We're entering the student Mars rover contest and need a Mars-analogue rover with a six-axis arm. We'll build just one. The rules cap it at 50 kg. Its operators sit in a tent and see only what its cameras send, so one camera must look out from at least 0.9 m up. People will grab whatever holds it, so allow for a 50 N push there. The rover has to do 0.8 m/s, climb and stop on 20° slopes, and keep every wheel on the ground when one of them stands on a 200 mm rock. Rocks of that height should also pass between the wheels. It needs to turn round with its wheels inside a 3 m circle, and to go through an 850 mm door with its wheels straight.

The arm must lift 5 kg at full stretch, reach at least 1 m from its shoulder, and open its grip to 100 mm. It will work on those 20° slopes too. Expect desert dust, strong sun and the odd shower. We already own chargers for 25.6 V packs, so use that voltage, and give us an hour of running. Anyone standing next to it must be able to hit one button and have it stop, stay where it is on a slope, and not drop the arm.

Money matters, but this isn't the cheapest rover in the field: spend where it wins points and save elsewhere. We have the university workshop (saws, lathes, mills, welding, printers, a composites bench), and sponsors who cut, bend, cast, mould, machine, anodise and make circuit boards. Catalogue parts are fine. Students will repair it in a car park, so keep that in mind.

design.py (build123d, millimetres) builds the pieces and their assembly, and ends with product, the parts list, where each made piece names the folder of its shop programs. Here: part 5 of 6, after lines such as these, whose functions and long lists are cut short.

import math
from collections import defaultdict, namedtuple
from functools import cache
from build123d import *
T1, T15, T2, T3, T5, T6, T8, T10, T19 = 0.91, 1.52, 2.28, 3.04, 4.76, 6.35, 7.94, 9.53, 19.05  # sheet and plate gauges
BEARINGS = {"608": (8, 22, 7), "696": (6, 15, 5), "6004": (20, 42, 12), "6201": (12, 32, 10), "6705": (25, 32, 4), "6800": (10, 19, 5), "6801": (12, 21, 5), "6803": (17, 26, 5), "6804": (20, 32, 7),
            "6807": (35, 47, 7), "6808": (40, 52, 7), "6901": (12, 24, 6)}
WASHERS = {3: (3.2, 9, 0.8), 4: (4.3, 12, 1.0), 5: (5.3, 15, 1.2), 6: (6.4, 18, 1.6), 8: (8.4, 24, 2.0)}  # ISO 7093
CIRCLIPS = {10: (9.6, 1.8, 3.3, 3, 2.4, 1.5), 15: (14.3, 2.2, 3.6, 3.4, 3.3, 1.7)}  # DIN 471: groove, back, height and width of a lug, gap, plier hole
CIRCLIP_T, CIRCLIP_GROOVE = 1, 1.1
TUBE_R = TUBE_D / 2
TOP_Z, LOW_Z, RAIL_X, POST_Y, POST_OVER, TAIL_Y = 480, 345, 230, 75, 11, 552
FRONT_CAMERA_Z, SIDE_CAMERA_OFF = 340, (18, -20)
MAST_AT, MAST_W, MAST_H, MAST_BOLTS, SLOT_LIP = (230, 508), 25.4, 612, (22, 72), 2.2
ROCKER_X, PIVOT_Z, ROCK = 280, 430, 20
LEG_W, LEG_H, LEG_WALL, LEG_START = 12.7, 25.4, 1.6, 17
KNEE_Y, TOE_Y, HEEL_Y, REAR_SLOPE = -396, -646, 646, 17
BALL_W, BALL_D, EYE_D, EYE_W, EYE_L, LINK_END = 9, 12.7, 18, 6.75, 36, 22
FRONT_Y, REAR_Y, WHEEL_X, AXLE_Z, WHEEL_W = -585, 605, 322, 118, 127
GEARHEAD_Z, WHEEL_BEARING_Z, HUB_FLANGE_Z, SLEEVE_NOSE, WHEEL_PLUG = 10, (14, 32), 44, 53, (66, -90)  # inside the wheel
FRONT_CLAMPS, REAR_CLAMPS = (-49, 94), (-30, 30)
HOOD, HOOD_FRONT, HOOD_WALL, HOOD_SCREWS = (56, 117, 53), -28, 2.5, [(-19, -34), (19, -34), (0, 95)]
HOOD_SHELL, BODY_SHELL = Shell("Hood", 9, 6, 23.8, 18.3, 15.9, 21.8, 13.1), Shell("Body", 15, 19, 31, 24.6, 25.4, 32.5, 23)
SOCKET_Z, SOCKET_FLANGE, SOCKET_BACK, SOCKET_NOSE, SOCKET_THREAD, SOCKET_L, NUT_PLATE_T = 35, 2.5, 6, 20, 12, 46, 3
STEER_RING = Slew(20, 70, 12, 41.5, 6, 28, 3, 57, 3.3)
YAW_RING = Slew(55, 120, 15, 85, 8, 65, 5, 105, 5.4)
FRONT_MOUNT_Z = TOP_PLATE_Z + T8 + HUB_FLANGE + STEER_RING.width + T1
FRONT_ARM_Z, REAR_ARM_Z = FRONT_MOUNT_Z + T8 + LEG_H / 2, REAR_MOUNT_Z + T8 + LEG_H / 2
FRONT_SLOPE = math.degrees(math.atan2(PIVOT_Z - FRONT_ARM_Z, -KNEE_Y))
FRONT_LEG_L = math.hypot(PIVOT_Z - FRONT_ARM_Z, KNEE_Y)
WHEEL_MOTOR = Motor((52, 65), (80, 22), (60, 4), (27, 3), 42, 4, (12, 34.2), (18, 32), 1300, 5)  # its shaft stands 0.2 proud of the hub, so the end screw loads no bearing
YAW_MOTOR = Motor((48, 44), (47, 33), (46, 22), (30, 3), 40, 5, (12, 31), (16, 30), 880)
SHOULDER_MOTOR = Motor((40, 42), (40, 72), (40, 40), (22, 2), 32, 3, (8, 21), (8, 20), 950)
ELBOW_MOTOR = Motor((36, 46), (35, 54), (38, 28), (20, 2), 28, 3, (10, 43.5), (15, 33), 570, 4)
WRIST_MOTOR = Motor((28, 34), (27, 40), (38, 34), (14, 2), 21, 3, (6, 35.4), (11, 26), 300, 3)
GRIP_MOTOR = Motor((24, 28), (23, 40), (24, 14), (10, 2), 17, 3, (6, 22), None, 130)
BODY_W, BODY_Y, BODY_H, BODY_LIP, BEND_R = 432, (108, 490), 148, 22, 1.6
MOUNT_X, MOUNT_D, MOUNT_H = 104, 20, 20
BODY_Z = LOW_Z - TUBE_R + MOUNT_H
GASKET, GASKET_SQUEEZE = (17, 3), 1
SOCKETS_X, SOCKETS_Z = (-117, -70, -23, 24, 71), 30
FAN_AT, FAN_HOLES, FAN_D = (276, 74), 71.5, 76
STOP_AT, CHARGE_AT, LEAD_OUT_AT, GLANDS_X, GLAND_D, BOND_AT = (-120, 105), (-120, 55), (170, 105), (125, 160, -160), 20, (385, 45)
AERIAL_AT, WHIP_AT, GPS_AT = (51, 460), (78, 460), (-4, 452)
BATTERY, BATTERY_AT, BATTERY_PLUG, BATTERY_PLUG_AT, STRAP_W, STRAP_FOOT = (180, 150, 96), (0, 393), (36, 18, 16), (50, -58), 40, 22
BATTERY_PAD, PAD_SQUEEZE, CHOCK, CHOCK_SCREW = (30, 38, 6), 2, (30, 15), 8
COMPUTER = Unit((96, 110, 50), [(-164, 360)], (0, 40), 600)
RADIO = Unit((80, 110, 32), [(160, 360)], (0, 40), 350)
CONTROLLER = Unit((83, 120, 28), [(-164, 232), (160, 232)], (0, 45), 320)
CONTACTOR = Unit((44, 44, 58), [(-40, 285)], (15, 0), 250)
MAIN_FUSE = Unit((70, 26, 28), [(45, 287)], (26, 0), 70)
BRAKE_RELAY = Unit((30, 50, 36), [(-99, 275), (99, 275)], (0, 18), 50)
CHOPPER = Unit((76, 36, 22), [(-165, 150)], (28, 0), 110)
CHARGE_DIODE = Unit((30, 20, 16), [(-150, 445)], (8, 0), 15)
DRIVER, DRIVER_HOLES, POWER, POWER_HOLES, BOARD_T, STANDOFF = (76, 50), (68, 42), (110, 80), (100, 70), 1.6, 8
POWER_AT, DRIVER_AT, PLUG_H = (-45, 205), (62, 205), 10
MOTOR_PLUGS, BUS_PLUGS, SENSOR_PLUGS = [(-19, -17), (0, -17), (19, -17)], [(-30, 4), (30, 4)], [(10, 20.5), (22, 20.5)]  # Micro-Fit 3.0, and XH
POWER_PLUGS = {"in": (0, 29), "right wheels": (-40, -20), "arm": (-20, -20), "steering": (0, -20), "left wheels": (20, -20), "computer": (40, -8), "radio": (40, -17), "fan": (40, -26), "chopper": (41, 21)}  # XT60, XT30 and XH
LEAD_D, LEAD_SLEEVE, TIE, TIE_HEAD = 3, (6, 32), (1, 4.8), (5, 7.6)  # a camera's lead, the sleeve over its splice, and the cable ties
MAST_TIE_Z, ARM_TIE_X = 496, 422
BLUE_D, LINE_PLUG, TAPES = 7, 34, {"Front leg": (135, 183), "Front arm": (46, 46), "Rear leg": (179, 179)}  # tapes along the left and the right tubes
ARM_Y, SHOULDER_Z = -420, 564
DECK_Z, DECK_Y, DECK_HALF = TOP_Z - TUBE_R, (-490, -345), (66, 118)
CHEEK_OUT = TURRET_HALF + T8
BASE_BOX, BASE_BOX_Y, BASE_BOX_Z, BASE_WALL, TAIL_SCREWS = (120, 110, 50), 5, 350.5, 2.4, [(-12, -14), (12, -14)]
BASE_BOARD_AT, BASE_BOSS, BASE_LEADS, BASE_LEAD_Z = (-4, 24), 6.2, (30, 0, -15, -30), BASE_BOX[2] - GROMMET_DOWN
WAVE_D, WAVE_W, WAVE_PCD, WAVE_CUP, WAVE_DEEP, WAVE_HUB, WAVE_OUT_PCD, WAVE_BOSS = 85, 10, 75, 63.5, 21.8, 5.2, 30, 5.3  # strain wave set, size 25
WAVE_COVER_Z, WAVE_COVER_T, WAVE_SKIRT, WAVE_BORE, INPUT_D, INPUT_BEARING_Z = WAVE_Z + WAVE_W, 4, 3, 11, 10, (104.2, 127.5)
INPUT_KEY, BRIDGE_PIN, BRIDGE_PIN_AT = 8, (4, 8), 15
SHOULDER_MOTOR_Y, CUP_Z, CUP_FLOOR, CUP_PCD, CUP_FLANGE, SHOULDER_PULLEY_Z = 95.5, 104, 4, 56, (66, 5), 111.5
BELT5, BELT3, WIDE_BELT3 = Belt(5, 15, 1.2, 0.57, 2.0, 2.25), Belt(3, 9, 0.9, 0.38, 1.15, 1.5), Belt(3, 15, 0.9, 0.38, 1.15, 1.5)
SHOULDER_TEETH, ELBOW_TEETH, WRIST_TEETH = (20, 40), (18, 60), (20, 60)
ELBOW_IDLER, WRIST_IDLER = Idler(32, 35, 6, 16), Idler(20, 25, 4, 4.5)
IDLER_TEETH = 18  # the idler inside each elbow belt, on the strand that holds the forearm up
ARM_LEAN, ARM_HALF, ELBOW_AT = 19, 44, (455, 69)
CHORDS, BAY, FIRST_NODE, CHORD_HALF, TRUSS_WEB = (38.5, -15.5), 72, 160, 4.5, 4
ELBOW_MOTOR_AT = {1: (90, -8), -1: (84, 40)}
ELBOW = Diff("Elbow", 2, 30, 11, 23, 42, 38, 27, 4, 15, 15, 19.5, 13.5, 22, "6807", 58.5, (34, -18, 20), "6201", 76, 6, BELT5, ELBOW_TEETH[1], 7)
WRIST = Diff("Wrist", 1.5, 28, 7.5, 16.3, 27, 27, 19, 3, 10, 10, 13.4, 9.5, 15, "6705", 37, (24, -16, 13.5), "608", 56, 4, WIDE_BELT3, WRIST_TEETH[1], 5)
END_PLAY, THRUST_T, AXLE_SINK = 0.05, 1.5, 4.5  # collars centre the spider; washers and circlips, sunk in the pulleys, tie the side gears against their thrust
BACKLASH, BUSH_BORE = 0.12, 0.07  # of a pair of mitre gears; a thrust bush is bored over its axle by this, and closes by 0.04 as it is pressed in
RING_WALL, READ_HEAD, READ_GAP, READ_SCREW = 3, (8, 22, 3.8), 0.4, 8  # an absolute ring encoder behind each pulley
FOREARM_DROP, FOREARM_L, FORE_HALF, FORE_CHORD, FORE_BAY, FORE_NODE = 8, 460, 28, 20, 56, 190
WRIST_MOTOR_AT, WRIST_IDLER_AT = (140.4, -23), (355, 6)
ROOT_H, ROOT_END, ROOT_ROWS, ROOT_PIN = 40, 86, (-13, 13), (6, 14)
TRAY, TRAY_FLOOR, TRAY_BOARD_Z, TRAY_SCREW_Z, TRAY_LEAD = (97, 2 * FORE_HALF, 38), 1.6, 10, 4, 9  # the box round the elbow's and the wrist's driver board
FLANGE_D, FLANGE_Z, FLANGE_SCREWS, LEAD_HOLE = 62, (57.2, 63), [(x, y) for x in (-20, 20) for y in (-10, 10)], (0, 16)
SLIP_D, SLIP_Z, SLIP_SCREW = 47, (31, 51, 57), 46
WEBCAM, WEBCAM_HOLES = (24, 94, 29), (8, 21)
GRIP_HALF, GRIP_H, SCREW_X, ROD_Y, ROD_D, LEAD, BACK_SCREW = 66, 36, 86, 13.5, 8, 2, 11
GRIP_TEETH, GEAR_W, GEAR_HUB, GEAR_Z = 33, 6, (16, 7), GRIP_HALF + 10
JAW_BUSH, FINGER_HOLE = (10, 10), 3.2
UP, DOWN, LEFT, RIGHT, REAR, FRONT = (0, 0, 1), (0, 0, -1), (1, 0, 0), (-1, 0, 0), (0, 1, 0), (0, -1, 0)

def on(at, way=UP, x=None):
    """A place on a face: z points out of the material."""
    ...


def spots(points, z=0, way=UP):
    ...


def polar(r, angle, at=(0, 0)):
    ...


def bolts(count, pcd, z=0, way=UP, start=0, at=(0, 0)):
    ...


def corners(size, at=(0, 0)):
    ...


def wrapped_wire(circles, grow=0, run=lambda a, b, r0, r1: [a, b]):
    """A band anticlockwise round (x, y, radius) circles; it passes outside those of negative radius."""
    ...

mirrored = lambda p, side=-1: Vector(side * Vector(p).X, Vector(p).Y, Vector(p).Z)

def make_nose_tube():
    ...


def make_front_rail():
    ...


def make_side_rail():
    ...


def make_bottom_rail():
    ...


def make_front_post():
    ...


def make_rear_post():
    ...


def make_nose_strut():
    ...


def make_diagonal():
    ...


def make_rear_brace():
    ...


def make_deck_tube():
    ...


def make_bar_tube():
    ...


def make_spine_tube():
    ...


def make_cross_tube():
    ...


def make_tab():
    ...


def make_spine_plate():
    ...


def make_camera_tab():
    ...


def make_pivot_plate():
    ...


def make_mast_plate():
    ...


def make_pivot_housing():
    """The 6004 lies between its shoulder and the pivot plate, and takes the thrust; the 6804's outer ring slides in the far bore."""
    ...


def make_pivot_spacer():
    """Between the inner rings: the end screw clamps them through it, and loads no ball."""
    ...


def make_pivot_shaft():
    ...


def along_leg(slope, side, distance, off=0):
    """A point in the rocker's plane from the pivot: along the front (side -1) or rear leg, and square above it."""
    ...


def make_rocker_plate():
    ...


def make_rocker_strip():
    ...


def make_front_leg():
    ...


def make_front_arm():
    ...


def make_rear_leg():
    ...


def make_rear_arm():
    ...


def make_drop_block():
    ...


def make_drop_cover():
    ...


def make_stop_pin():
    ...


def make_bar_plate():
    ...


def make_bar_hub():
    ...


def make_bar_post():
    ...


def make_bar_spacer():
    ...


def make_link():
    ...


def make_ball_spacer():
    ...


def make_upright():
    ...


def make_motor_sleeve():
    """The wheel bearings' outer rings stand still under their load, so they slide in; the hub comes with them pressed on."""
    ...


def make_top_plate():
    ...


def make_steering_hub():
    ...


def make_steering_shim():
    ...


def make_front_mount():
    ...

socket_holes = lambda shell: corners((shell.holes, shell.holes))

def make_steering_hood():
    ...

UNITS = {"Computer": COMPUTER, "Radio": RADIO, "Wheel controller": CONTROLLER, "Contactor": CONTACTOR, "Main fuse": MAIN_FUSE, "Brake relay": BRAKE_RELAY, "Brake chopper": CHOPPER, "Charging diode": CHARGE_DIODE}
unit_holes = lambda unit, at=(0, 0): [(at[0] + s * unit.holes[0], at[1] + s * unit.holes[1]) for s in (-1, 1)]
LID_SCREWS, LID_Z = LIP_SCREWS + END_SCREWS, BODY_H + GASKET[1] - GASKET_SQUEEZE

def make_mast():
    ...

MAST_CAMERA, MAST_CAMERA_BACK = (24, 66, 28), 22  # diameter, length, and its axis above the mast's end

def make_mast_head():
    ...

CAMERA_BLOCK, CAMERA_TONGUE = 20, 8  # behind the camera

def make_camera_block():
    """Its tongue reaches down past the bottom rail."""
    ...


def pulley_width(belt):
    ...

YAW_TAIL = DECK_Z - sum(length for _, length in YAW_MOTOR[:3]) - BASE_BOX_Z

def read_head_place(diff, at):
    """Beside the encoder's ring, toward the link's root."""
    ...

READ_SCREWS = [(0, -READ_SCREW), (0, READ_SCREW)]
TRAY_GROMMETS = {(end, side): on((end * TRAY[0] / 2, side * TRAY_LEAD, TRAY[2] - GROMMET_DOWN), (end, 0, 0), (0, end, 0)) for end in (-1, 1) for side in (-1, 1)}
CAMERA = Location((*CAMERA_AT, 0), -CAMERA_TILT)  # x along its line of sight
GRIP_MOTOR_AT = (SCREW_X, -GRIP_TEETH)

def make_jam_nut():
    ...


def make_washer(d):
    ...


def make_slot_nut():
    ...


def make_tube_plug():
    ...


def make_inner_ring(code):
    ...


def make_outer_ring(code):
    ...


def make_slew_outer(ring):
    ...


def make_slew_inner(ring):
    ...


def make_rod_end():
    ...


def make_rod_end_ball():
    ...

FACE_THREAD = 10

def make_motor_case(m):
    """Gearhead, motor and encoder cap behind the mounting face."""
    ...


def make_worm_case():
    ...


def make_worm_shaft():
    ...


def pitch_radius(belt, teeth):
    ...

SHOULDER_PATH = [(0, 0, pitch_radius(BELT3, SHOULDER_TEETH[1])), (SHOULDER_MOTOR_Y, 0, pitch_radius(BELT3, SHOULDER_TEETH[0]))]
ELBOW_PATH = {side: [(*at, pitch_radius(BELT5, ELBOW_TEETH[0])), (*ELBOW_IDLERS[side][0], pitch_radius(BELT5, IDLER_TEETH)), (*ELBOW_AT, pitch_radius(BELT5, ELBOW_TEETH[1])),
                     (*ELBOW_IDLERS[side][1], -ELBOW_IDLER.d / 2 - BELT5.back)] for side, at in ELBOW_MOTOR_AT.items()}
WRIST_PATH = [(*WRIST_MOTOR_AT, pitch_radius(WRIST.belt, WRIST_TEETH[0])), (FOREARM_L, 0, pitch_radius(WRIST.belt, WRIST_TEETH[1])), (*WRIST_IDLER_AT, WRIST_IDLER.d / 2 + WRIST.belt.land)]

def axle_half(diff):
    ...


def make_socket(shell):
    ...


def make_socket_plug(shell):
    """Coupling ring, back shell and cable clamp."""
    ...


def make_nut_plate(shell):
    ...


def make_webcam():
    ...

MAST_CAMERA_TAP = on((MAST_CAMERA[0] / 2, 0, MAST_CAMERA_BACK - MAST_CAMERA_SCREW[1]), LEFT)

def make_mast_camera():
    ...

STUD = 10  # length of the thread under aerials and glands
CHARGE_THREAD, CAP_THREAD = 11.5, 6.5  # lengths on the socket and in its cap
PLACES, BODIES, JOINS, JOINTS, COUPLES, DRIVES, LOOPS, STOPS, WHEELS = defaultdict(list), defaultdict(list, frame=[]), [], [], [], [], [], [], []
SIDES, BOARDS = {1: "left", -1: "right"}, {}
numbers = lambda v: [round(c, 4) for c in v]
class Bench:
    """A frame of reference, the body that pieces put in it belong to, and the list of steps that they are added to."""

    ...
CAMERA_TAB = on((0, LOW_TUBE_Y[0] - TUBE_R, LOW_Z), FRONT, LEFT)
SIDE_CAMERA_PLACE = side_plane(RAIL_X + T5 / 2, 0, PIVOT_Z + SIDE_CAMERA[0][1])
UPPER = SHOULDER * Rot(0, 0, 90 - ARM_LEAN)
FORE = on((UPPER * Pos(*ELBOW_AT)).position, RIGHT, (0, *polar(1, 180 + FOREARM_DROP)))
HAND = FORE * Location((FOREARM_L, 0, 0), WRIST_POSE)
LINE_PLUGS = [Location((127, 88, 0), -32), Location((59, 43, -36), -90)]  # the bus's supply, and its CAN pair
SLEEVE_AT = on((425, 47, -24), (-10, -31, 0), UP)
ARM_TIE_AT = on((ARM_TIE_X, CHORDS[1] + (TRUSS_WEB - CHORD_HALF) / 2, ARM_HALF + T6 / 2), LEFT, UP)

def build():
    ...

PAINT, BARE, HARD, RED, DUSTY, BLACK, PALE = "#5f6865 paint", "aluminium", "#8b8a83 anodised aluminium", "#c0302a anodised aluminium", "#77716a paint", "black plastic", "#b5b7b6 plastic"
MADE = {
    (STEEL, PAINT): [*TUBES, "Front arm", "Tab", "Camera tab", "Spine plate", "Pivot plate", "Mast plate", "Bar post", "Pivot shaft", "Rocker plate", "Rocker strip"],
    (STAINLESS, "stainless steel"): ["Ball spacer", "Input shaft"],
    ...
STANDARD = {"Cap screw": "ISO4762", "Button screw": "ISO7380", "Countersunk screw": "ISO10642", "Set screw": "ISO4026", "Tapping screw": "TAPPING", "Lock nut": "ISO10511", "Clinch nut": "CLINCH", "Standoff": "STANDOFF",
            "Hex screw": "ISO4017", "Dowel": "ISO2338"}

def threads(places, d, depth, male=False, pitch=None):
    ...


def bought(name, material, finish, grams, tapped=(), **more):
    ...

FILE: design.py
def bought_pieces():
    pieces, axis = {}, [Location()]
    for piece, m, name in (
        ("Wheel motor", WHEEL_MOTOR, "flat brushless planetary gear motor 24 V 130 W, 53 to 1 in two stages, 11.5 N m, 80 rpm, power-off brake of 0.3 N m, Hall sensors"),
        ("Yaw motor", YAW_MOTOR, "brushed planetary gear motor 48 mm, 24 V 40 W, 1000 to 1, 25 N m, power-off brake of 0.06 N m, encoder, and an absolute one on its output"),
        ("Shoulder motor", SHOULDER_MOTOR, "brushed planetary gear motor 40 mm, 24 V 80 W, 15 to 1, 1.2 N m, power-off brake, encoder"),
        ("Elbow motor", ELBOW_MOTOR, "brushed planetary gear motor 36 mm, 24 V 50 W, 560 to 1, 10 N m, power-off brake, encoder"),
        ("Wrist motor", WRIST_MOTOR, "brushed planetary gear motor 28 mm, 24 V 20 W, 231 to 1, 3.5 N m, power-off brake, encoder"),
        ("Grip motor", GRIP_MOTOR, "brushed planetary gear motor 24 mm, 24 V 20 W, 35 to 1, 0.6 N m, encoder"),
    ):
        tail = threads(spots(TAIL_SCREWS, YAW_TAIL + BASE_BOX_Z - DECK_Z, DOWN), 3, FACE_THREAD) if m is YAW_MOTOR else []
        shaft = round(0.0062 * m.shaft[0] ** 2 * (m.shaft[1] + 10))
        pieces[piece] = bought(name, "steel", "#222324 paint", m.grams - shaft, threads(bolts(4, m.pcd, start=45), m.thread, FACE_THREAD) + tail)
        pieces[f"{piece} shaft"] = bought(name, "steel C45", "steel", shaft, m.end_thread and threads([Pos(0, 0, m.shaft[1])], m.end_thread, 13))
    name = "worm gear motor 58 x 40, 24 V 20 W, 8 rpm, 10 N m, absolute encoder with PWM output"
    pieces["Steering motor"], pieces["Steering motor shaft"] = bought(name, "zinc", "zinc steel", 420), bought(name, "steel C45", "steel", 14)
    for code, (d, od, w) in BEARINGS.items():
        listed = code not in ("6705", "6807", "6808")
        for ring, share in (("outer", 0.65), ("inner", 0.35)):
            pieces[f"Bearing {code} {ring} ring"] = {"bought": f"BEARING {code}"} if listed else bought(f"thin section ball bearing {code}, {d} x {od} x {w}", "bearing steel", "steel", round(share * 0.0044 * w * (od**2 - d**2), 1))
    for word, ring, grams in (("Steering", STEER_RING, (205, 85)), ("Yaw", YAW_RING, (631, 369))):
        name = f"bolted crossed roller bearing {ring.bore} x {ring.od} x {ring.width}"
        pieces[f"{word} ring outer"] = bought(name, "bearing steel", "dark grey steel", grams[0])
        pieces[f"{word} ring inner"] = bought(name, "bearing steel", "ground steel", grams[1], threads(bolts(ring.count, ring.inner_pcd, ring.width), ring.thread, ring.width))
    for d, (_, od, t) in WASHERS.items():
        pieces[f"Washer M{d}"] = bought(f"large washer ISO 7093 M{d}", "stainless steel", "stainless steel", round(0.0055 * t * od**2, 1))
    for piece, belt, teeth, bore, thread in (("Shoulder motor pulley", BELT3, SHOULDER_TEETH[0], 8, 3), ("Input pulley", BELT3, SHOULDER_TEETH[1], WAVE_BORE, 4),
                                             ("Elbow motor pulley", BELT5, ELBOW_TEETH[0], ELBOW_MOTOR.shaft[0], 4), ("Wrist motor pulley", WRIST.belt, WRIST_TEETH[0], 6, 3)):
        r, open_end = pitch_radius(belt, teeth) - belt.land, ", one flange" * (belt is WRIST.belt)
        pieces[piece] = bought(f"timing pulley GT {belt.pitch}M, {teeth} teeth, bore {bore} with keyway{open_end}", "aluminium 7075-T6", BARE, round(0.0075 * r * r * pulley_width(belt)), threads([on((r, 0, pulley_width(belt) / 2), LEFT)], thread, r - bore / 2))
    for diff, idler, grams in ((ELBOW, ELBOW_IDLER, (200, 210, 120, 5.5, 26, 42, 2.7, 0.7, 22)), (WRIST, WRIST_IDLER, (71, 58, 85, 2.5, 12, 16, 1.3, 0.4, 8))):
        half, word, name = axle_half(diff), diff.name, f"flanged belt idler {idler.d} mm on a stud M{idler.thread}, sealed ball bearings"
        pieces[f"{word} pulley"] = bought(f"timing pulley GT {diff.belt.pitch}M, {diff.pulley_teeth} teeth, hub pattern {diff.pcd}", "aluminium", BARE, grams[0], threads(bolts(4, diff.pcd, 0, DOWN, 45), diff.thread, 2.5 * diff.thread + 2))
        pieces[f"{word} mitre gear"] = bought(f"hardened mitre gear, module {diff.module}, {diff.teeth} teeth, {BACKLASH} of backlash in the pair, bore {diff.axle + 2} H7, hub pattern {diff.pcd}", "steel C45", "steel", grams[1])
        pieces[f"{word} axle"] = bought(f"hardened ground {'hollow ' * (diff is ELBOW)}shaft {diff.axle} g6 x {2 * half:.0f}, chamfered, two circlip grooves", "hardened shaft steel", "ground steel", grams[2])
        pieces[f"{word} bush"] = bought(f"wrapped composite bush {diff.axle} x {diff.axle + 2} x {diff.bush}", "steel and PTFE", "bronze", grams[3])
        pieces[f"{word} idler stud"] = bought(name, "steel", "steel", grams[4], threads(axis, idler.thread, idler.stud, True))
        pieces[f"{word} idler roller"] = bought(name, "aluminium", BARE, grams[5])
        pieces[f"{word} thrust washer"] = bought(f"bronze thrust washer {diff.axle} x {diff.washer} x {THRUST_T}", "sintered bronze", "bronze", grams[6])
        pieces[f"Circlip {diff.axle}"] = bought(f"shaft circlip DIN 471 {diff.axle} x {CIRCLIP_T}, groove {CIRCLIPS[diff.axle][0]} x {CIRCLIP_GROOVE}", "spring steel", "blackened steel", grams[7], flexible=True)
        pieces[f"{word} encoder ring"] = bought(f"magnetic ring {diff.hub} x {diff.hub + 2 * RING_WALL}, two tracks, for an absolute encoder", "stainless steel 430", "dark grey steel", grams[8])
    name = f"flanged toothed idler GT {BELT5.pitch}M, {IDLER_TEETH} teeth, on a stud M{ELBOW_IDLER.thread}, sealed ball bearings"
    pieces["Elbow toothed idler stud"], pieces["Elbow toothed idler roller"] = pieces["Elbow idler stud"] | {"bought": name}, bought(name, "aluminium", BARE, 30)
    for piece, belt, path, grams in (("Shoulder belt", BELT3, SHOULDER_PATH, 7), ("Left elbow belt", BELT5, ELBOW_PATH[1], 62), ("Right elbow belt", BELT5, ELBOW_PATH[-1], 63), ("Wrist belt", WRIST.belt, WRIST_PATH, 30)):
        teeth = round(wrapped_wire(path).length / belt.pitch)
        pieces[piece] = bought(f"timing belt GT {belt.pitch}M, polyurethane with carbon cords, {belt.width} wide, endless, {teeth * belt.pitch} long, {teeth} teeth", "rubber", "black rubber", grams, flexible=True)
    for d, length in ((3, 10), (3, 20), (3, 35), (4, 16), (4, 30), ROOT_PIN):
        pieces[f"Spring pin {d}x{length}"] = bought(f"slotted spring pin ISO 8752 {d} x {length}, heavy duty", "spring steel", "oiled spring steel", round(0.0037 * d * d * length, 1))
    for shell, grams in ((HOOD_SHELL, (10, 22, 3)), (BODY_SHELL, (22, 45, 4))):
        name, nose = f"MIL-DTL-38999 shell size {shell.size}, {shell.ways} ways 7.5 A", lambda male: threads([Pos(0, 0, SOCKET_NOSE)], shell.thread, SOCKET_THREAD, male, 2.54)
        pieces[f"{shell.name} socket"] = bought(f"square flange socket {name}", "aluminium", "#55543a paint", grams[0], nose(True))
        pieces[f"{shell.name} plug"] = bought(f"plug with cable clamp {name}", "aluminium", "#55543a paint", grams[1], nose(False))
        pieces[f"{shell.name} nut plate"] = bought(f"self-locking nut plate M3 for shell size {shell.size}", "aluminium", BARE, grams[2], threads(spots(socket_holes(shell), NUT_PLATE_T), 3, NUT_PLATE_T))
    for piece, name in (("Computer", "computer, 24 V 25 W, with inertial unit and satellite receiver"), ("Radio", "2.4 GHz radio link, 24 V 8 W"), ("Wheel controller", "two-channel brushless motor controller 24 V 2 x 15 A, CAN, with an enable input and two brake outputs"),
                        ("Contactor", "contactor 24 V 100 A"), ("Main fuse", "fuse block with a 60 A main fuse, a 7.5 A charging fuse and a 3 A control fuse"),
                        ("Brake relay", "power relay, 24 V 2 W coil, four changeover contacts of 15 A"), ("Brake chopper", "brake chopper, on at 30 V, with a 6.8 ohm dump resistor in its aluminium base"),
                        ("Charging diode", "blocking diode module 40 V 15 A, potted")):
        pieces[piece] = bought(name, "aluminium" if UNITS[piece] in (COMPUTER, RADIO, CONTROLLER, CHOPPER) else "PBT", "dark grey plastic", UNITS[piece].grams, threads(spots(unit_holes(UNITS[piece]), 0, DOWN), 4, 8))
    wave, slip, lead, ends = "strain wave reducer, cup component set 25, 100 to 1, 67 N m, Oldham hub", "through-bore slip ring 25 x 47, 6 ways 2 A", "twin lead screw Tr8 x 2, left and right hand, with flanged nuts", "male rod end M6, bore 6"
    stop, stud = "emergency stop button 22 mm, 40 mm head, twist release, 2 NC", threads(axis, 12, STUD, True)
    return pieces | {
        "Circular spline": bought(wave, "cast iron", "grey steel", 210), "Flexspline": bought(wave, "alloy steel", "bright steel", 84),
        "Wave generator": bought(wave, "bearing steel", "bright steel", 126, threads([on((12.5, 0, WAVE_W + WAVE_HUB / 2), LEFT)], 4, 7)),
        "Shoulder encoder": bought("modular absolute encoder 14 bit, bore 8, 3.3 V, PWM output", "PC", BLACK, 16),
        "Slip ring stator": bought(slip, "PA6", BLACK, 40, threads([on((0, -SLIP_D / 2, SLIP_SCREW), FRONT)], 3, 4.5)),
        "Slip ring rotor": bought(slip, "aluminium", BLACK, 35, threads([on((19, 0, sum(SLIP_Z[1:]) / 2), LEFT)], 3, 6.5)),
        "Lead screw": bought(lead, "steel C45", "steel", 48), "Lead nut": bought(lead, "bronze", "bronze", 7),
        "Key": bought(f"parallel key DIN 6885 A 4 x 4 x {INPUT_KEY}", "steel C45", "steel", 0.9),
        "Read head": bought("read head of an absolute ring encoder, 14 bit, 3.3 V, PWM output", "PBT", BLACK, 2, threads(spots(READ_SCREWS, 0, DOWN), 3, READ_HEAD[2])),
        "Screw bush": bought("sintered bronze bush 6 x 9 x 6", "sintered bronze", "bronze", 1.5),
        "Jaw bush": bought(f"wrapped composite bush {ROD_D} x {JAW_BUSH[0]} x {JAW_BUSH[1]}", "steel and PTFE", "bronze", 2.1),
        "Guide rod": bought(f"hardened ground shaft {ROD_D} x {2 * GRIP_HALF}, ends tapped", "hardened shaft steel", "ground steel", 46, threads([on((0, 0, GRIP_HALF)), on((0, 0, -GRIP_HALF), DOWN)], 4, 12)),
        "Rod end": bought(ends, "zinc steel", "zinc steel", 15, threads([Pos(0, 0, -12)], 6, EYE_L - 12, True)), "Rod end ball": bought(ends, "bearing steel", "chrome", 5.4),
        "Slot nut": bought("T-slot nut M6, for one inch profile", "zinc steel", "zinc steel", 6, threads(axis, 6, 4.2)),
        "Grommet": bought("open grommet, bore 7, for a 10 mm hole", "rubber EPDM", "black rubber", 0.4),
        "Tube plug": bought("ribbed end plug for 5/8 inch tube", "LDPE", "dark grey plastic", 1),
        "Jam nut": {"bought": "ISO4035 M6"},
        "Panel nut": bought("panel nut M12 x 1", "brass", "nickel", 2, threads([Pos(0, 0, 3)], 12, 3)),
        "Webcam": bought("USB webcam 1080p, 5 V 2.5 W", "ABS", BLACK, 90, threads([on((0, s * WEBCAM_HOLES[0], -WEBCAM_HOLES[1]), LEFT) for s in (-1, 1)], 3, WEBCAM[0] / 2)),
        "Mast camera": bought("USB bullet camera 24 mm, 5 V 1.5 W", "aluminium", "#2a2b2d paint", 70, threads([MAST_CAMERA_TAP], 3, 5)),
        "Aerial": bought("2.4 GHz omni aerial 6 dBi, bulkhead mount", "fibreglass", "#dfe0d8 plastic", 90, stud),
        "Whip aerial": bought("900 MHz whip aerial, bulkhead mount", "ABS", "white plastic", 20, stud),
        "GPS aerial": bought("satellite aerial, through-hole mount", "aluminium", BARE, 50, stud),
        "Gland": bought("split cable gland M20 x 1.5, for a 3 mm lead with its plug on", "PA6", BLACK, 11, threads(axis, GLAND_D, STUD, True, 1.5)),
        "Gland nut": bought("split lock nut M20 x 1.5", "PA6", BLACK, 2, threads([Pos(0, 0, 5)], GLAND_D, 5, pitch=1.5)),
        "Charging socket": bought("panel socket GX16, 2 ways 7 A", "zinc", "nickel", 10, threads(axis, 16, CHARGE_THREAD, True, 1)),
        "Charging cap": bought("screw-on sealing cap for a GX16 socket, with gasket", "zinc", "nickel", 6, threads([Pos(0, 0, CAP_THREAD)], 16, CAP_THREAD, pitch=1)),
        "Charging nut": bought("panel nut M16 x 1", "brass", "nickel", 2, threads([Pos(0, 0, 2.5)], 16, 2.5, pitch=1)),
        "Lid gasket": bought("self-adhesive EPDM foam tape {} x {}, laid round the rim".format(*GASKET), "foam", "black rubber", 11),
        "Stop button": bought(stop, "PA6", "red plastic", 55, threads(axis, 22, 14, True, 1.5)), "Stop button nut": bought("fixing ring M22 x 1.5", "PA6", BLACK, 3, threads([Pos(0, 0, 6)], 22, 6, pitch=1.5)),
        "Rubber mount": bought("anti-vibration mount 20 x 20, M6 male and female", "steel and rubber", "black rubber", 18, threads(axis, 6, 13, True) + threads([Pos(0, 0, MOUNT_H)], 6, 8)),
        "Battery": bought("lithium iron phosphate battery 25.6 V 15 Ah, with protection board, thermistor and a shrouded 75 A plug", "ABS", "#24406e plastic", 3400),
        "Battery pad": bought("self-adhesive EPDM foam pad {} x {} x {}".format(*BATTERY_PAD), "foam", "black rubber", 1),
        "Fan": bought("fan 80 x 25, 24 V 2 W", "PBT", BLACK, 80, threads(spots(corners((FAN_HOLES, FAN_HOLES)), 25), 4, 25)),
        "Cable tape": bought("self-adhesive PVC tape 19 mm, three turns", "PVC", "#e3c63a plastic", 1, flexible=True),
        "Frame tape": bought("self-adhesive PVC tape 19 mm, three turns on a frame tube", "PVC", "#e3c63a plastic", 1, flexible=True),
        "Cable plug": bought("keyed in-line plug and socket, 4 ways 9 A", "PA6", "white plastic", 5),
        "Lead sleeve": bought("heat-shrink sleeve 6 x 32", "LDPE", "red plastic", 0.5, flexible=True),
        "Mast tie": bought("cable tie 4.8 x 140", "PA6", BLACK, 1, flexible=True), "Arm tie": bought("cable tie 4.8 x 140", "PA6", "light grey plastic", 1, flexible=True),
        "Fan filter": bought("self-adhesive fan filter 90 mm", "ABS", "#a9a9ad plastic", 8),
    }


def piece_list():
    pieces = bought_pieces()
    for (material, finish), names in MADE.items():
        pieces |= {name: {"folder": name.lower().replace(" ", "_"), "material": material, "finish": finish} for name in names}
    for name in PLACES:
        kind, _, size = name.rpartition(" ")
        pieces |= {name: {"bought": f"{STANDARD[kind]} {size}"}} if kind in STANDARD else {}
    return {name: pieces[name] for name in PLACES}


# ======== cables ========
# Supply: battery 25.6 V 15 Ah, shrouded plug, 6 mm leads, main fuse 60 A, contactor 100 A, power board; 57 A with every drive at its peak.
#   It is charged in place through the capped socket on the rear panel, a blocking diode and a 7.5 A fuse, so the socket's pins are dead.
# Stop: the button on the rear panel has two NC contacts, both fed from the battery's side of the contactor through a 3 A fuse; 1.5 A in all.
#   One holds the contactor's coil: that cuts every rail and drops the arm's brakes.
#   The other feeds the stop line: both brake relays' coils, and each wheel controller's enable input and brake supply. No motor can feed that line back.
#   When it opens, the relays take two phases of each wheel motor off the bridge and short them to the third, and the four wheel brakes close: 16 N m each.
# Rails of the power board, all 25.6 V:
#   left and right wheels, 21 A at peak, fuses of 25 A: one two-channel controller a side; the phases go through its relay, and with Hall sensors and brake by a blue cable from a panel socket
#   brake chopper, 4.4 A, fuse 7.5 A: above 30 V it burns what the wheels feed back (91 W down 20 degrees) when the battery is full or cut off; the floor cools it
#   steering, 2.6 A, fuse 5 A: the body's driver board, channels 1 and 3; each steering motor and its absolute encoder by a grey cable from a panel socket to the socket on its hood
#   arm, 10.7 A, fuse 15 A: the blue bus cable (two pins a pole, and CAN) from the panel's middle socket through the base, elbow and wrist driver boards
#   computer, radio and fan, 3 A: one lead each; the four cameras take 5 V and at most 0.5 A each from the computer by USB, and the aerials hang on radio and computer by coaxial leads
#   The fan blows filtered air in, and it leaves by the vent; the lid has a gasket and the end walls are flanged all round.
# Driver boards, coated and boxed: three bridges that each measure their current and chop it at a limit of their own, a brake output of 0.4 A that drops at a fault,
# and two plugs for absolute encoders; one black cable a channel carries motor, brake and motor encoder. The limits are the drives' peak torques:
#   base: 1 yaw motor and brake, 1 A; 2 shoulder motor and brake, 3.9 A; 3 the shoulder's absolute encoder; sensor plug 1 the yaw's
#   elbow: 1 right and 3 left elbow motor with their brakes, 1.1 A each; the two ring encoders give elbow and forearm roll
#   wrist: 1 and 2 the wrist motors with their brakes, 1 A each; 3 the grip motor through the slip ring, 0.9 A; the two ring encoders give pitch and roll
BLUE, LEAD_BLACK, LEAD_RED, LEAD_WHITE, LEAD_GREY = "#4f82bd plastic", "black rubber", "red plastic", "white plastic", "light grey plastic"
SOCKET_USE = dict(zip(("front right", "rear right", "arm", "rear left", "front left"), SOCKETS_X))


def via(body, place, *points):
    """Points of a cable on one body; a fourth entry is the way that it runs there."""
    bench = Bench(place)
    return [(body, Vector(bench.point(p[:3])), Vector(bench.way(p[3])) if len(p) > 3 else None) for p in points]


def cable(d, finish, points):
    chords = [(b[1] - a[1]).normalized() for a, b in zip(points, points[1:])]
    ways = [way or (a + b).normalized() for (_, _, way), a, b in zip(points, chords[:1] + chords, chords + chords[-1:])]
    return {"d": d, "finish": finish, "through": [[body, numbers(at), numbers(way)] for (body, at, _), way in zip(points, ways)]}


def plug(name, at, way):
    """The mouth of a socket on a driver board, for a cable that leaves it (UP) or arrives (DOWN)."""
    return via(BOARDS[name].body, BOARDS[name].place, (*tuple(at)[:2], BOARD_T + PLUG_H, way))


def backward(points):
    return [(body, at, -way if way else None) for body, at, way in points[::-1]]


def in_grommet(name, end, side, across=0, up=0):
    """Outward through a grommet of a board's box, that far off its axis."""
    place = BOARDS[name].place * Pos(0, across, -TRAY_BOARD_Z) * TRAY_GROMMETS[end, side]
    return via(BOARDS[name].body, place, *((0, up, z, UP) for z in (-BASE_WALL - 2, 2)))


def out_of_box(name, at, end, side, across=0, up=0):
    """From a socket of a boxed board, under the lid and out."""
    x, y = tuple(at)[:2]
    arch = via(BOARDS[name].body, BOARDS[name].place, (x + end * PLUG_H, y, BOARD_T + 2 * PLUG_H + up, (end, 0, 0)))
    return plug(name, (x, y), UP) + arch * (end * x < 20) + in_grommet(name, end, side, across, up)


def stripped(points, socket_at):
    """A wheel's blue cable ends in a black sleeve, and its cores go on to the motor's socket."""
    blue = cable(BLUE_D, BLUE, points)
    sleeve_end = [(body, Vector(at), Vector(way)) for body, at, way in blue["through"][-2:]]
    cores = [cable(2.4, finish, [(body, at + Vector(0, 0, z), way) for body, at, way in sleeve_end[1:] + socket_at]) for finish, z in ((LEAD_RED, 2.4), (LEAD_WHITE, 0), (LEAD_BLACK, -2.4))]
    return [blue | {"through": blue["through"][:-1]}, cable(BLUE_D + 1, LEAD_BLACK, sleeve_end), *cores]


def wheel_cables(side):
    word, s, plug_y, plug_z = SIDES[side], side, BODY_Y[0] - SOCKET_L, BODY_Z + SOCKETS_Z
    flipped = lambda p: (s * p[0], p[1], p[2], *(tuple(mirrored(w, s)) for w in p[3:]))
    on_frame, on_rocker, on_fork = (lambda *points, body=body: via(body, Location(), *map(flipped, points)) for body in ("frame", f"{word} rocker", f"front {word} steering"))
    front, rear, beside = s * SOCKET_USE[f"front {word}"], s * SOCKET_USE[f"rear {word}"], ROCKER_X - (LEG_W + BLUE_D) / 2 - 0.1
    down_leg = lambda distance, up=0, dx=0: (beside + dx, *tuple(Vector(along_leg(FRONT_SLOPE, -1, distance, up)) + Vector(0, PIVOT_Z))[:2], (0, *along_leg(FRONT_SLOPE, -1, 1)))
    down_arm = lambda y, up=0, dx=0: (beside + dx, y, FRONT_ARM_Z + up, FRONT)
    motor = lambda y: (WHEEL_X + WHEEL_PLUG[1], y, AXLE_Z + WHEEL_PLUG[0], LEFT)
    tape = TAPES["Front leg"][s < 0]
    if s > 0:
        hang = on_frame((130, -40, 392), (195, -104, 428), (211, -165, 448), (197, -206, 441), (190, -224, 412), (198, -202, 384), (217, -152, 380), (234, -122, 412), (232, -150, 448), (222, -205, 457), (209, -266, 443), (205, -297, 400), (208, -280, 330), (230, -190, 258), (250, -90, 256)) + on_rocker((258, -56, 312), (262, -52, 384))
        slack = on_rocker((235, -590, 276)) + on_fork((175, -604, 240), (108, -600, 194), (76, -597, 148), (100, -592, 119), (160, -587, 138), (180, -586, 155))
    else:
        hang = on_frame((150, -20, 384), (185, -95, 330), (225, -100, 295)) + on_rocker((256, -85, 335), (264, -110, 385))
        slack = on_rocker((250, -595, 282)) + on_fork((230, -648, 252), (212, -652, 196), (186, -636, 146), (158, -610, 122), (156, -595, 144), (172, -589, 163))
    leg = lambda *off: on_rocker(down_leg(tape - 10, *off), down_leg(tape + 12, *off), down_leg(FRONT_LEG_L - 30, *off), *(down_arm(KNEE_Y - TAPES["Front arm"][0] + k, *off) for k in (10, -10)))
    hood = (WHEEL_X, FRONT_Y + HOOD_FRONT, FRONT_MOUNT_Z + T8 + SOCKET_Z)
    rear_tape = [(beside, *tuple(Vector(along_leg(REAR_SLOPE, 1, TAPES["Rear leg"][0] + k)) + Vector(0, PIVOT_Z))[:2], (0, *along_leg(REAR_SLOPE, 1, 1))) for k in (-10, 10)]
    return [
        *stripped(on_frame((front, plug_y, plug_z - 1.5, FRONT)) + hang + leg() + on_rocker(down_arm(FRONT_Y + FRONT_CLAMPS[1] + 3, 2, -10)) + slack, on_fork(motor(FRONT_Y))),
        cable(3.5, LEAD_GREY, on_frame((front, plug_y, plug_z + 4, FRONT), (150, -20, 398), (190, -95, 402), (240, -100, 412)) + on_rocker((258, -62, 436), (259, -42, 418)) * (s > 0) + leg(5.7, 1.7)
              + on_rocker(down_arm(FRONT_Y + FRONT_CLAMPS[1] + 3, 9, -8), down_arm(FRONT_Y + FRONT_CLAMPS[0], 9, -8), (280, hood[1] - 68, hood[2] - 5), (310, hood[1] - 68, hood[2]), (hood[0], hood[1] - SOCKET_L, hood[2], REAR))),
        cable(3, LEAD_BLACK, on_rocker((hood[0], hood[1] + SOCKET_BACK, hood[2], REAR), (hood[0], FRONT_Y - 12, hood[2] + 2, REAR))),
        *stripped(on_frame((rear, plug_y, plug_z, FRONT), (rear + 15, 18, 365), (rear + 70, 22, 320), (200, 65, 308)) + on_rocker((256, 95, 350), (262, 125, 386), *rear_tape,
              (262, 232, 340), (255, 295, 290), (254, 370, 254), (232, 500, 222), (205, 548, 203), (198, 571, 195)), on_rocker(motor(REAR_Y))),
    ]

def arm_cables():
    world, turret, upper, fore, spider, hand_points = (lambda *points, body=body, place=place: via(body, place, *points) for body, place in (
        ("frame", Location()), ("turret", Location()), ("upper arm", UPPER), ("forearm", FORE), ("wrist spider", HAND), ("hand", HAND)))
    wall = lambda k, way, inside=1: world((BASE_LEADS[k], ARM_Y + BASE_BOX_Y + BASE_BOX[1] / 2 - inside, BASE_BOX_Z + BASE_LEAD_Z, way))
    line_plug = lambda k, end, z=0: via("forearm", FORE * LINE_PLUGS[k], (end * LINE_PLUG / 2, 0, z, LEFT))
    bus_end = lambda across, up: backward(out_of_box(wrist, Vector(BUS_PLUGS[0]) + (up / 2, across), -1, 1, across, up))
    cores = ((LEAD_RED, -1.3, -0.8), (LEAD_BLACK, 1.3, -0.8), (LEAD_WHITE, 0, 1.5))  # of the bus, where its sheath ends inside the elbow's box
    through_sleeve = via("forearm", FORE * SLEEVE_AT, *((0, 0, s * LEAD_SLEEVE[1] / 2, UP) for s in (-1, 1)))
    through_tie = via("upper arm", UPPER * ARM_TIE_AT, *((0, (CHORD_HALF + TRUSS_WEB + LEAD_D) / 2, z, DOWN) for z in (5, -5)))
    blue_end, second_end = fore((0, 94, 0, (1, -0.1, 0))), fore((-36, 58, 8, (1, 0.3, 0)))
    can = lambda at, motor, z: (at[0] + motor.can[0] / 2, at[1], z, LEFT)
    base, elbow, wrist, gland = "base driver", "elbow driver", "wrist driver", lambda y: (GLANDS_X[0], y, BODY_Z + SOCKETS_Z, REAR)
    return [
        cable(BLUE_D, BLUE, world((SOCKET_USE["arm"], BODY_Y[0] - SOCKET_L, BODY_Z + SOCKETS_Z, FRONT), (-5, -70, 410), (15, -185, 405), (19, -212, 352), (24, -250, 322), (28, -288, 350), (30, -318, 385))
              + wall(0, FRONT) + wall(0, FRONT, 19) + plug(base, BUS_PLUGS[0], DOWN)),
        cable(3, LEAD_BLACK, world((*polar(YAW_MOTOR.cap[0] / 2, 62, (0, ARM_Y)), BASE_BOX_Z + YAW_TAIL + 17, (*polar(1, 62), 0))) + plug(base, MOTOR_PLUGS[0], DOWN)),
        cable(2, LEAD_BLACK, world((*polar(YAW_MOTOR.cap[0] / 2, 180, (0, ARM_Y)), BASE_BOX_Z + YAW_TAIL + 18, RIGHT), (-31, ARM_Y + 1, BASE_BOX_Z + YAW_TAIL + 10)) + plug(base, SENSOR_PLUGS[1], DOWN)),
        *(cable(2, LEAD_BLACK, via("upper arm", UPPER * read_head_place(ELBOW, ELBOW_AT), (0, -READ_HEAD[1] / 2, s * (ARM_HALF + T6 + 2), FRONT))
                + upper((416, 26, s * 52.5), (404, 8, s * 47), (384, 8, s * 37), (310, 14, s * 28), (278, 13, s * 9 - 6)) + backward(out_of_box(elbow, at, 1, -1, s * 1.1, 2))) for s, at in zip(SIDES, SENSOR_PLUGS)),
        *(cable(2, LEAD_BLACK, via("forearm", FORE * read_head_place(WRIST, (FOREARM_L, 0)), (-READ_HEAD[0] / 2, 0, s * (FORE_HALF + T5 + 2), RIGHT))
                + fore((422, -5, s * 34.5), (412, -7, s * 29), (396, -2, s * 23), (378, 12, s * 10 - 6)) + backward(out_of_box(wrist, at, 1, 1, -s * 1.1, s))) for s, at in zip(SIDES, SENSOR_PLUGS)),
        cable(5, LEAD_BLACK, plug(base, MOTOR_PLUGS[1], UP) + wall(1, REAR) + world((0, -305, 368), (4, -282, 304), (-2, -225, 292), (-5, -200, 350), (-25, -235, 440))
              + turret((-70, -268, 520), (-92, -305, 556), (-CHEEK_OUT, ARM_Y + SHOULDER_MOTOR_Y, SHOULDER_Z, LEFT), (CUP_Z - sum(l for _, l in SHOULDER_MOTOR[:3]), ARM_Y + SHOULDER_MOTOR_Y, SHOULDER_Z, LEFT))),
        cable(3, LEAD_BLACK, plug(base, MOTOR_PLUGS[2], UP) + wall(2, REAR) + world((-14, -305, 374), (-12, -280, 322), (-16, -232, 316), (-20, -218, 365), (-40, -255, 445))
              + turret((-80, -310, 505), (-84, -385, 515), (-CHEEK_OUT - 5, ARM_Y, SHOULDER_Z - 22.5, UP))),
        cable(6, BLUE, plug(base, BUS_PLUGS[1], UP) + wall(3, REAR, 19) + wall(3, REAR) + world((-42, -325, 372), (-48, -350, 335), (-20, -395, 318), (0, -345, 303), (-5, -262, 300), (-15, -190, 345), (-35, -205, 435), (-85, -270, 530))
              + turret((-98, -350, 595), (-108, -398, 622), (-121, -404, 656)) + upper((122, 20, -106), (140, -35, -96), (148, -66, -56), (130, -56, -10), (122, -18, 7, REAR)) + backward(in_grommet(elbow, -1, 1))),
        *(cable(2.4, finish, out_of_box(elbow, Vector(at) + (0, across), end, 1, across, up)[:2]) for end, at in zip((-1, 1), BUS_PLUGS) for finish, across, up in cores),
        cable(3.5, LEAD_BLACK, out_of_box(elbow, MOTOR_PLUGS[2], -1, -1, 0, 1.8) + upper((126, -4, -20), can(ELBOW_MOTOR_AT[1], ELBOW_MOTOR, -28)[:3] + (RIGHT,))),
        cable(3.5, LEAD_BLACK, out_of_box(elbow, MOTOR_PLUGS[0], -1, -1, 0, -1.8) + upper((128, 20, 2), can(ELBOW_MOTOR_AT[-1], ELBOW_MOTOR, 28)[:3] + (RIGHT,))),
        cable(6, BLUE, in_grommet(elbow, 1, 1) + upper((300, 4, 12), (390, -4, 4), (484, -36, 0), (552, -22, 0), (570, 42, 0)) + blue_end),
        cable(7, LEAD_BLACK, blue_end + fore((45, 82, 0, LEFT))),  # sleeve
        *(cable(2.4, finish, fore((45, 82, z, LEFT), (88, 102, z)) + line_plug(0, -1, z)) for finish, z in ((LEAD_RED, 1.3), (LEAD_BLACK, -1.3))),
        *(cable(2.4, finish, line_plug(0, 1, z) + fore((185, 56, z), (218, 35, z - 3), (234, 16, z - 7)) + bus_end(-z, -1.8)) for finish, z in ((LEAD_RED, 1.3), (LEAD_BLACK, -1.3))),
        cable(4, LEAD_BLACK, out_of_box(elbow, BUS_PLUGS[1], 1, -1, 0, -1.5) + upper((300, 0, -8), (390, -6, -8), (478, -22, -8), (526, 0, -8)) + fore((-62, 46, 8)) + second_end),  # the supply's second pair
        *(cable(2, finish, [(body, at + Vector(z, 0, 0), way) for body, at, way in second_end] + fore((15, 65, 8 - z), (57, 61, 8 - z), (88, 45, 8 - z), (140, 46, 6 - z), (205, 33, 4 - z), (230, 21, -3 - z)) + bus_end(2.2 * z, 0.8))
          for finish, z in ((LEAD_RED, 1), (LEAD_BLACK, -1))),
        cable(2.4, LEAD_WHITE, fore((45, 82, 0, LEFT), (57, 76, -18)) + line_plug(1, -1)),
        cable(2.4, LEAD_WHITE, line_plug(1, 1) + fore((64, 19, -39), (76, 30, -38), (88, 34, -24), (102, 36, -8), (118, 46, -5), (165, 47, -5), (208, 33, -9), (231, 19, -12)) + bus_end(0, 2.2)),
        cable(1, LEAD_BLACK, plug(wrist, Vector(BUS_PLUGS[1]) + (0, 3), UP) + via("forearm", BOARDS[wrist].place, (*BUS_PLUGS[1], BOARD_T + PLUG_H + 3, FRONT)) + plug(wrist, Vector(BUS_PLUGS[1]) - (0, 3), DOWN)),  # 120 ohm loop that ends the bus
        cable(3.5, LEAD_BLACK, out_of_box(wrist, MOTOR_PLUGS[0], -1, -1, 0, -1.8) + fore((215, 0, 8), can(WRIST_MOTOR_AT, WRIST_MOTOR, -15)[:3] + (RIGHT,))),
        cable(3.5, LEAD_BLACK, out_of_box(wrist, MOTOR_PLUGS[1], -1, -1, 0, 1.8) + fore((215, 9, 16), can((WRIST_MOTOR_AT[0], -WRIST_MOTOR_AT[1]), WRIST_MOTOR, 18)[:3] + (RIGHT,))),
        cable(3.5, LEAD_BLACK, out_of_box(wrist, MOTOR_PLUGS[2], 1, -1) + fore((372, 3, 0), (390, 0, -4), (406, -4, 8), (421, -16, 12), (430, -36, 2)) + spider((0, -58, 0), (32, -48, 0), (sum(SLIP_Z[:2]) / 2, -SLIP_D / 2, 0, REAR))),
        cable(3, LEAD_BLACK, hand_points((SLIP_Z[2], -LEAD_HOLE[1], 0, LEFT), (FLANGE_Z[1] + 1, -LEAD_HOLE[1], 0, LEFT), (72, -23, 3), (68, -28, 22), (76, -32, 35), (*GRIP_MOTOR_AT, sum(l for _, l in GRIP_MOTOR[:3]) - GRIP_HALF, DOWN))),
        *(cable(1.2, finish, hand_points((SCREW_X + x, -GRIP_TEETH - GRIP_MOTOR.cap[0] / 2, 8, FRONT), (SCREW_X + x, -61, -4), (SCREW_X + x, -57, -17.5, (0, 1, -0.6)))) for finish, x in ((LEAD_RED, 1), (LEAD_BLACK, -1))),
        cable(LEAD_D, LEAD_BLACK, via("wrist spider", HAND * CAMERA, (-6, -WEBCAM[2] / 2, -30, FRONT)) + spider((2, 82, -27)) + through_sleeve + fore((395, 29, -22), (300, 34, -22), (205, 44, -26), (145, 52, -42), (108, 36, -64))
              + upper((465, 125, 80), (446, 75, 84), (444, 25, 86), (446, -20, 84), (444, -34, 60)) + through_tie + upper((385, -27, 43), (330, -32, 36), (180, -42, 34), (90, -68, 34)) + turret((30, -262, 590))
              + world((32, -240, 500), (42, -240, 400), (46, -236, 305), (52, -185, 285), (62, -150, 335), (72, -110, 385), (115, -10, 378), gland(BODY_Y[0] - 20), gland(BODY_Y[0] + 12)) + in_body((100, 160, 75), (-60, 240, 120), (-150, 300, 90), (-164, 325, top(COMPUTER), DOWN))),
    ]


top = lambda unit: T15 + unit.size[2]
in_body = lambda *points: via("frame", Pos(0, 0, BODY_Z), *points)


def body_cables():
    def jumper(d, finish, a, b, height, *over):
        """From one terminal up, across, and down to another."""
        return cable(d, finish, in_body((*a, UP), *(over or [((a[0] + b[0]) / 2, (a[1] + b[1]) / 2, height)]), b if len(b) > 3 else (*b, DOWN)))

    terminal = lambda unit, x, y, k=0: (unit.at[k][0] + x, unit.at[k][1] + y, top(unit))
    post = lambda s: (BATTERY_AT[0] + BATTERY_PLUG_AT[0] + s * 8, BATTERY_AT[1] + BATTERY_PLUG_AT[1], T15 + BATTERY[2] + BATTERY_PLUG[2])
    power = lambda name, dx=0: (POWER_AT[0] + POWER_PLUGS[name][0] + dx, POWER_AT[1] + POWER_PLUGS[name][1], STANDOFF + BOARD_T + PLUG_H)
    driver = lambda at: (DRIVER_AT[0] + at[0], DRIVER_AT[1] + at[1], STANDOFF + BOARD_T + PLUG_H)
    behind = lambda name, dz=0: (SOCKET_USE[name], BODY_Y[0] + SOCKET_BACK, SOCKETS_Z + dz, FRONT)
    button, under_lid = lambda dx, dz: (STOP_AT[0] + dx, BODY_Y[1] - 47, STOP_AT[1] + dz, REAR), lambda at: (*at, LID_Z + T15 - STUD, UP)
    coil = lambda k, s: terminal(BRAKE_RELAY, s * 4, 16, k)
    charge = lambda dx: (CHARGE_AT[0] + dx, BODY_Y[1] - T15 - 8, CHARGE_AT[1], REAR)
    fan = lambda dz: (BODY_W / 2 - T15 - 25, FAN_AT[0] - 38, FAN_AT[1] - 20 + dz, LEFT)
    leads = [
        jumper(6, LEAD_RED, post(1), terminal(MAIN_FUSE, 20, 0), 0, (61, 316, 134), (65, 289, 100)), jumper(6, LEAD_RED, terminal(MAIN_FUSE, -18, 0), terminal(CONTACTOR, 9, 8), 95),
        jumper(6, LEAD_RED, terminal(CONTACTOR, -9, -10), power("in", 3.6), 0, (-46, 254, 84), (-42, 234, 55)), jumper(6, LEAD_BLACK, post(-1), power("in", -3.6), 0, (20, 305, 134), (-48, 242, 100)),
        jumper(2, LEAD_RED, terminal(MAIN_FUSE, -8, 0), button(4, 4), 0, (10, 300, 118), (-90, 390, 122)), jumper(2, LEAD_RED, terminal(CONTACTOR, -9, 12), button(-4, 4), 0, (-90, 320, 116), (-122, 400, 111)),
        jumper(2, LEAD_RED, terminal(MAIN_FUSE, -8, -5), button(4, -4), 0, (6, 296, 112), (-98, 386, 114)), jumper(2, LEAD_RED, coil(0, 1), button(-4, -4), 0, (-112, 320, 90), (-124, 400, 100)),  # the stop line
        jumper(2, LEAD_RED, coil(0, 1), coil(1, 1), 0, (-70, 270, 108), (70, 270, 108)),
        jumper(4, LEAD_BLACK, power("chopper"), terminal(CHOPPER, 22, 0), 0, (-25, 212, 88), (-122, 160, 76)),
        jumper(2, LEAD_BLACK, terminal(CONTACTOR, -2, 15), post(-1), 0, (-30, 303, 108), (28, 324, 130)),
        jumper(2.5, LEAD_RED, terminal(MAIN_FUSE, 4, 0), terminal(CHARGE_DIODE, -4, 0), 0, (20, 304, 110), (-92, 372, 110), (-146, 432, 72)), jumper(2.5, LEAD_RED, terminal(CHARGE_DIODE, 4, 0), charge(3), 0, (-128, 456, 48)),
        jumper(2.5, LEAD_BLACK, post(-1), charge(-3), 0, (20, 350, 132), (-98, 395, 110), (-122, 452, 60)),
        jumper(2.5, LEAD_BLACK, post(-1), (BODY_W / 2 - T15 - 5, BOND_AT[0], BOND_AT[1] + 3, LEFT), 0, (70, 352, 132), (170, 382, 66)),
        jumper(4, LEAD_BLACK, power("computer"), terminal(COMPUTER, 20, -40), 0, (-50, 225, 105), (-125, 290, 100)), jumper(4, LEAD_BLACK, power("radio"), terminal(RADIO, -20, -40), 90),
        *(jumper(1.5, finish, power("fan", s), fan(s), 0, (60, 200, 70 + s), (150, 232, 58 + s)) for finish, s in ((LEAD_RED, 1.25), (LEAD_BLACK, -1.25))),
        jumper(4, LEAD_BLACK, power("steering"), driver(BUS_PLUGS[0]), 60),
        jumper(5, LEAD_BLACK, power("arm"), behind("arm", -2), 0, (-48, 160, 52)), jumper(3, LEAD_GREY, driver(BUS_PLUGS[1]), behind("arm", 3), 0, (50, 175, 66), (-12, 140, 40)),
        jumper(3, LEAD_GREY, terminal(COMPUTER, -25, -40), terminal(CONTROLLER, -20, 45), 75), jumper(3, LEAD_GREY, terminal(CONTROLLER, 20, 45), terminal(CONTROLLER, -20, 45, 1), 0, (-90, 258, 100), (90, 258, 100)),
        jumper(3, LEAD_GREY, terminal(CONTROLLER, -20, 30, 1), driver((BUS_PLUGS[0][0], BUS_PLUGS[0][1] + 3)), 65),
        jumper(5, BLUE, terminal(COMPUTER, 20, 0), terminal(RADIO, -20, 0), 0, (-110, 360, 118), (0, 360, 126), (112, 360, 112)),
        jumper(3, LEAD_BLACK, terminal(RADIO, -20, 40), under_lid(AERIAL_AT), 0, (115, 430, 104), (55, 468, 116)), jumper(3, LEAD_BLACK, terminal(RADIO, 0, 40), under_lid(WHIP_AT), 0, (135, 440, 100), (85, 464, 118)),
        jumper(3, LEAD_BLACK, terminal(COMPUTER, 20, 30), under_lid(GPS_AT), 0, (-105, 410, 128), (-25, 445, 118)),
    ]
    for k, word in enumerate(("right", "left")):
        leads += [jumper(5, LEAD_BLACK, power(f"{word} wheels"), terminal(CONTROLLER, 25 - 50 * k, 0, k), 80),
                  jumper(6, LEAD_BLACK, terminal(CONTROLLER, 25 - 50 * k, 25, k), terminal(BRAKE_RELAY, 0, 2, k), 62),  # the phases of both motors
                  jumper(2, LEAD_RED, coil(k, 1), terminal(CONTROLLER, 10 - 20 * k, 52, k), 58),  # enable and brake supply
                  jumper(2, LEAD_BLACK, coil(k, -1), post(-1), 0, (BRAKE_RELAY.at[k][0] * 0.8, 298, 100), (36 + 12 * k, 322, 132)),
                  jumper(3.5, LEAD_GREY, driver(MOTOR_PLUGS[2 * k]), behind(f"front {word}", 4), 0, (SOCKET_USE[f"front {word}"] * 0.7, 155, 58))]
        for end, s in (("front", 2 * k - 1), ("rear", 1 - 2 * k)):  # a wheel's phases from the relay, and its Hall sensors and brake from the controller
            x = SOCKET_USE[f"{end} {word}"]
            leads += [jumper(5, BLUE, terminal(BRAKE_RELAY, 3.5 * s, -15, k), behind(f"{end} {word}", -3), 0, (BRAKE_RELAY.at[k][0] + 6 * s, 232, 72), (x, 165, 48)),
                      jumper(3.5, LEAD_GREY, terminal(CONTROLLER, 15 * s, -45, k), behind(f"{end} {word}", 1), 0, ((CONTROLLER.at[k][0] + 15 * s + x) / 2, 162, 60))]
    mast_top = LOW_Z + TUBE_R + MAST_H
    wound = [(*polar(24, 90 + 90 * k, MAST_AT), mast_top - 70 - 21 * k) for k in range(17)]
    tied = [(MAST_AT[0], MAST_AT[1] + (MAST_W + LEAD_D) / 2, MAST_TIE_Z + z, DOWN) for z in (12, -6)]
    gland = lambda y: (LEAD_OUT_AT[0], y, BODY_Z + LEAD_OUT_AT[1], FRONT)
    way_in = lambda k: [(GLANDS_X[k], y, BODY_Z + SOCKETS_Z, REAR) for y in (BODY_Y[0] - 20, BODY_Y[0] + 12)]
    return leads + [
        cable(3, LEAD_BLACK, via("frame", Location(), (MAST_AT[0], MAST_AT[1] + MAST_CAMERA_BACK, mast_top + MAST_CAMERA[2], REAR), (MAST_AT[0], MAST_AT[1] + 42, mast_top - 5), *wound, *tied, (218, 548, 462), (182, 546, 460), gland(BODY_Y[1] + 20), gland(BODY_Y[1] - 12))
              + in_body((120, 425, 122), (-60, 390, 132), (-150, 380, 100), terminal(COMPUTER, -10, 15) + (DOWN,))),
        cable(3, LEAD_BLACK, via("frame", SIDE_CAMERA_PLACE, (SIDE_CAMERA_OFF[0] + 30, SIDE_CAMERA_OFF[1] - WEBCAM_HOLES[1], CAMERA_BLOCK, DOWN)) + via("frame", Location(), (220, 44, 324), (190, 42, 350), (166, 55, 382), *way_in(1))
              + in_body((130, 165, 85), (-50, 250, 128), (-160, 305, 100), terminal(COMPUTER, -12, -25) + (DOWN,))),
        cable(3, LEAD_BLACK, via("frame", CAMERA_TAB, (3.5 - WEBCAM[1] / 2, FRONT_CAMERA_Z - LOW_Z, T3 + WEBCAM[0] / 2, RIGHT)) + via("frame", Location(), (-80, -56, 326), (-115, -10, 330), (-152, 40, 372), *way_in(2))
              + in_body((-175, 165, 62), (-190, 270, 84), terminal(COMPUTER, -28, -25) + (DOWN,))),
    ]


def cables():
    return [*wheel_cables(1), *wheel_cables(-1), *arm_cables(), *body_cables()]


if __name__ == "__main__":
    order = build()
    copies = lambda name, piece: [place * piece for place in PLACES[name]]
    assembly = Compound(children=[
        *copies("Front post", make_front_post()),  # Front post
        *copies("Bottom rail", make_bottom_rail()),  # Bottom rail
        *copies("Side rail", make_side_rail()),  # Side rail
        *copies("Pivot plate", make_pivot_plate()),  # Pivot plate
        *copies("Rear post", make_rear_post()),  # Rear post
        *copies("Rear brace", make_rear_brace()),  # Rear brace
        *copies("Front rail", make_front_rail()),  # Front rail
        *copies("Diagonal", make_diagonal()),  # Diagonal
        *copies("Nose strut", make_nose_strut()),  # Nose strut
        *copies("Nose tube", make_nose_tube()),  # Nose tube
        *copies("Deck tube", make_deck_tube()),  # Deck tube
        *copies("Bar tube", make_bar_tube()),  # Bar tube
        *copies("Spine tube", make_spine_tube()),  # Spine tube
        *copies("Cross tube", make_cross_tube()),  # Cross tube
        *copies("Tab", make_tab()),  # Tab
        *copies("Spine plate", make_spine_plate()),  # Spine plate
        *copies("Bar post", make_bar_post()),  # Bar post
        *copies("Mast plate", make_mast_plate()),  # Mast plate
        *copies("Camera tab", make_camera_tab()),  # Camera tab
        *copies("Tube plug", make_tube_plug()),  # Tube plug
        *copies("Mast", make_mast()),  # Mast
        *copies("Slot nut", make_slot_nut()),  # Slot nut
        *copies("Washer M6", make_washer(6)),  # Washer M6
        *copies("Mast head", make_mast_head()),  # Mast head
        *copies("Mast camera", make_mast_camera()),  # Mast camera
        *copies("Camera block", make_camera_block()),  # Camera block
        *copies("Webcam", make_webcam()),  # Webcam
        *copies("Pivot housing", make_pivot_housing()),  # Pivot housing
        *copies("Bearing 6004 outer ring", make_outer_ring("6004")),  # Bearing 6004 outer ring
        *copies("Bearing 6004 inner ring", make_inner_ring("6004")),  # Bearing 6004 inner ring
        *copies("Bearing 6804 outer ring", make_outer_ring("6804")),  # Bearing 6804 outer ring
        *copies("Bearing 6804 inner ring", make_inner_ring("6804")),  # Bearing 6804 inner ring
        *copies("Pivot spacer", make_pivot_spacer()),  # Pivot spacer
        *copies("Stop pin", make_stop_pin()),  # Stop pin
        *copies("Pivot shaft", make_pivot_shaft()),  # Pivot shaft
        *copies("Rocker plate", make_rocker_plate()),  # Rocker plate
        *copies("Front leg", make_front_leg()),  # Front leg
        *copies("Rear leg", make_rear_leg()),  # Rear leg
        *copies("Rocker strip", make_rocker_strip()),  # Rocker strip
        *copies("Front arm", make_front_arm()),  # Front arm
        *copies("Drop block", make_drop_block()),  # Drop block
        *copies("Rear arm", make_rear_arm()),  # Rear arm
        *copies("Drop cover", make_drop_cover()),  # Drop cover
        *copies("Washer M8", make_washer(8)),  # Washer M8
        *copies("Bar plate", make_bar_plate()),  # Bar plate
        *copies("Bar spacer", make_bar_spacer()),  # Bar spacer
        *copies("Bar hub", make_bar_hub()),  # Bar hub
        *copies("Bearing 6901 outer ring", make_outer_ring("6901")),  # Bearing 6901 outer ring
        *copies("Bearing 6901 inner ring", make_inner_ring("6901")),  # Bearing 6901 inner ring
        *copies("Ball spacer", make_ball_spacer()),  # Ball spacer
        *copies("Link", make_link()),  # Link
        *copies("Jam nut", make_jam_nut()),  # Jam nut
        *copies("Rod end", make_rod_end()),  # Rod end
        *copies("Rod end ball", make_rod_end_ball()),  # Rod end ball
        *copies("Front mount", make_front_mount()),  # Front mount
        *copies("Steering motor", make_worm_case()),  # Steering motor
        *copies("Steering motor shaft", make_worm_shaft()),  # Steering motor shaft
        *copies("Steering hood", make_steering_hood()),  # Steering hood
        *copies("Hood socket", make_socket(HOOD_SHELL)),  # Hood socket
        *copies("Hood nut plate", make_nut_plate(HOOD_SHELL)),  # Hood nut plate
        *copies("Hood plug", make_socket_plug(HOOD_SHELL)),  # Hood plug
        *copies("Steering shim", make_steering_shim()),  # Steering shim
        *copies("Steering ring outer", make_slew_outer(STEER_RING)),  # Steering ring outer
        *copies("Steering ring inner", make_slew_inner(STEER_RING)),  # Steering ring inner
        *copies("Steering hub", make_steering_hub()),  # Steering hub
        *copies("Top plate", make_top_plate()),  # Top plate
        *copies("Upright", make_upright()),  # Upright
        *copies("Motor sleeve", make_motor_sleeve()),  # Motor sleeve
        *copies("Wheel motor", make_motor_case(WHEEL_MOTOR)),  # Wheel motor
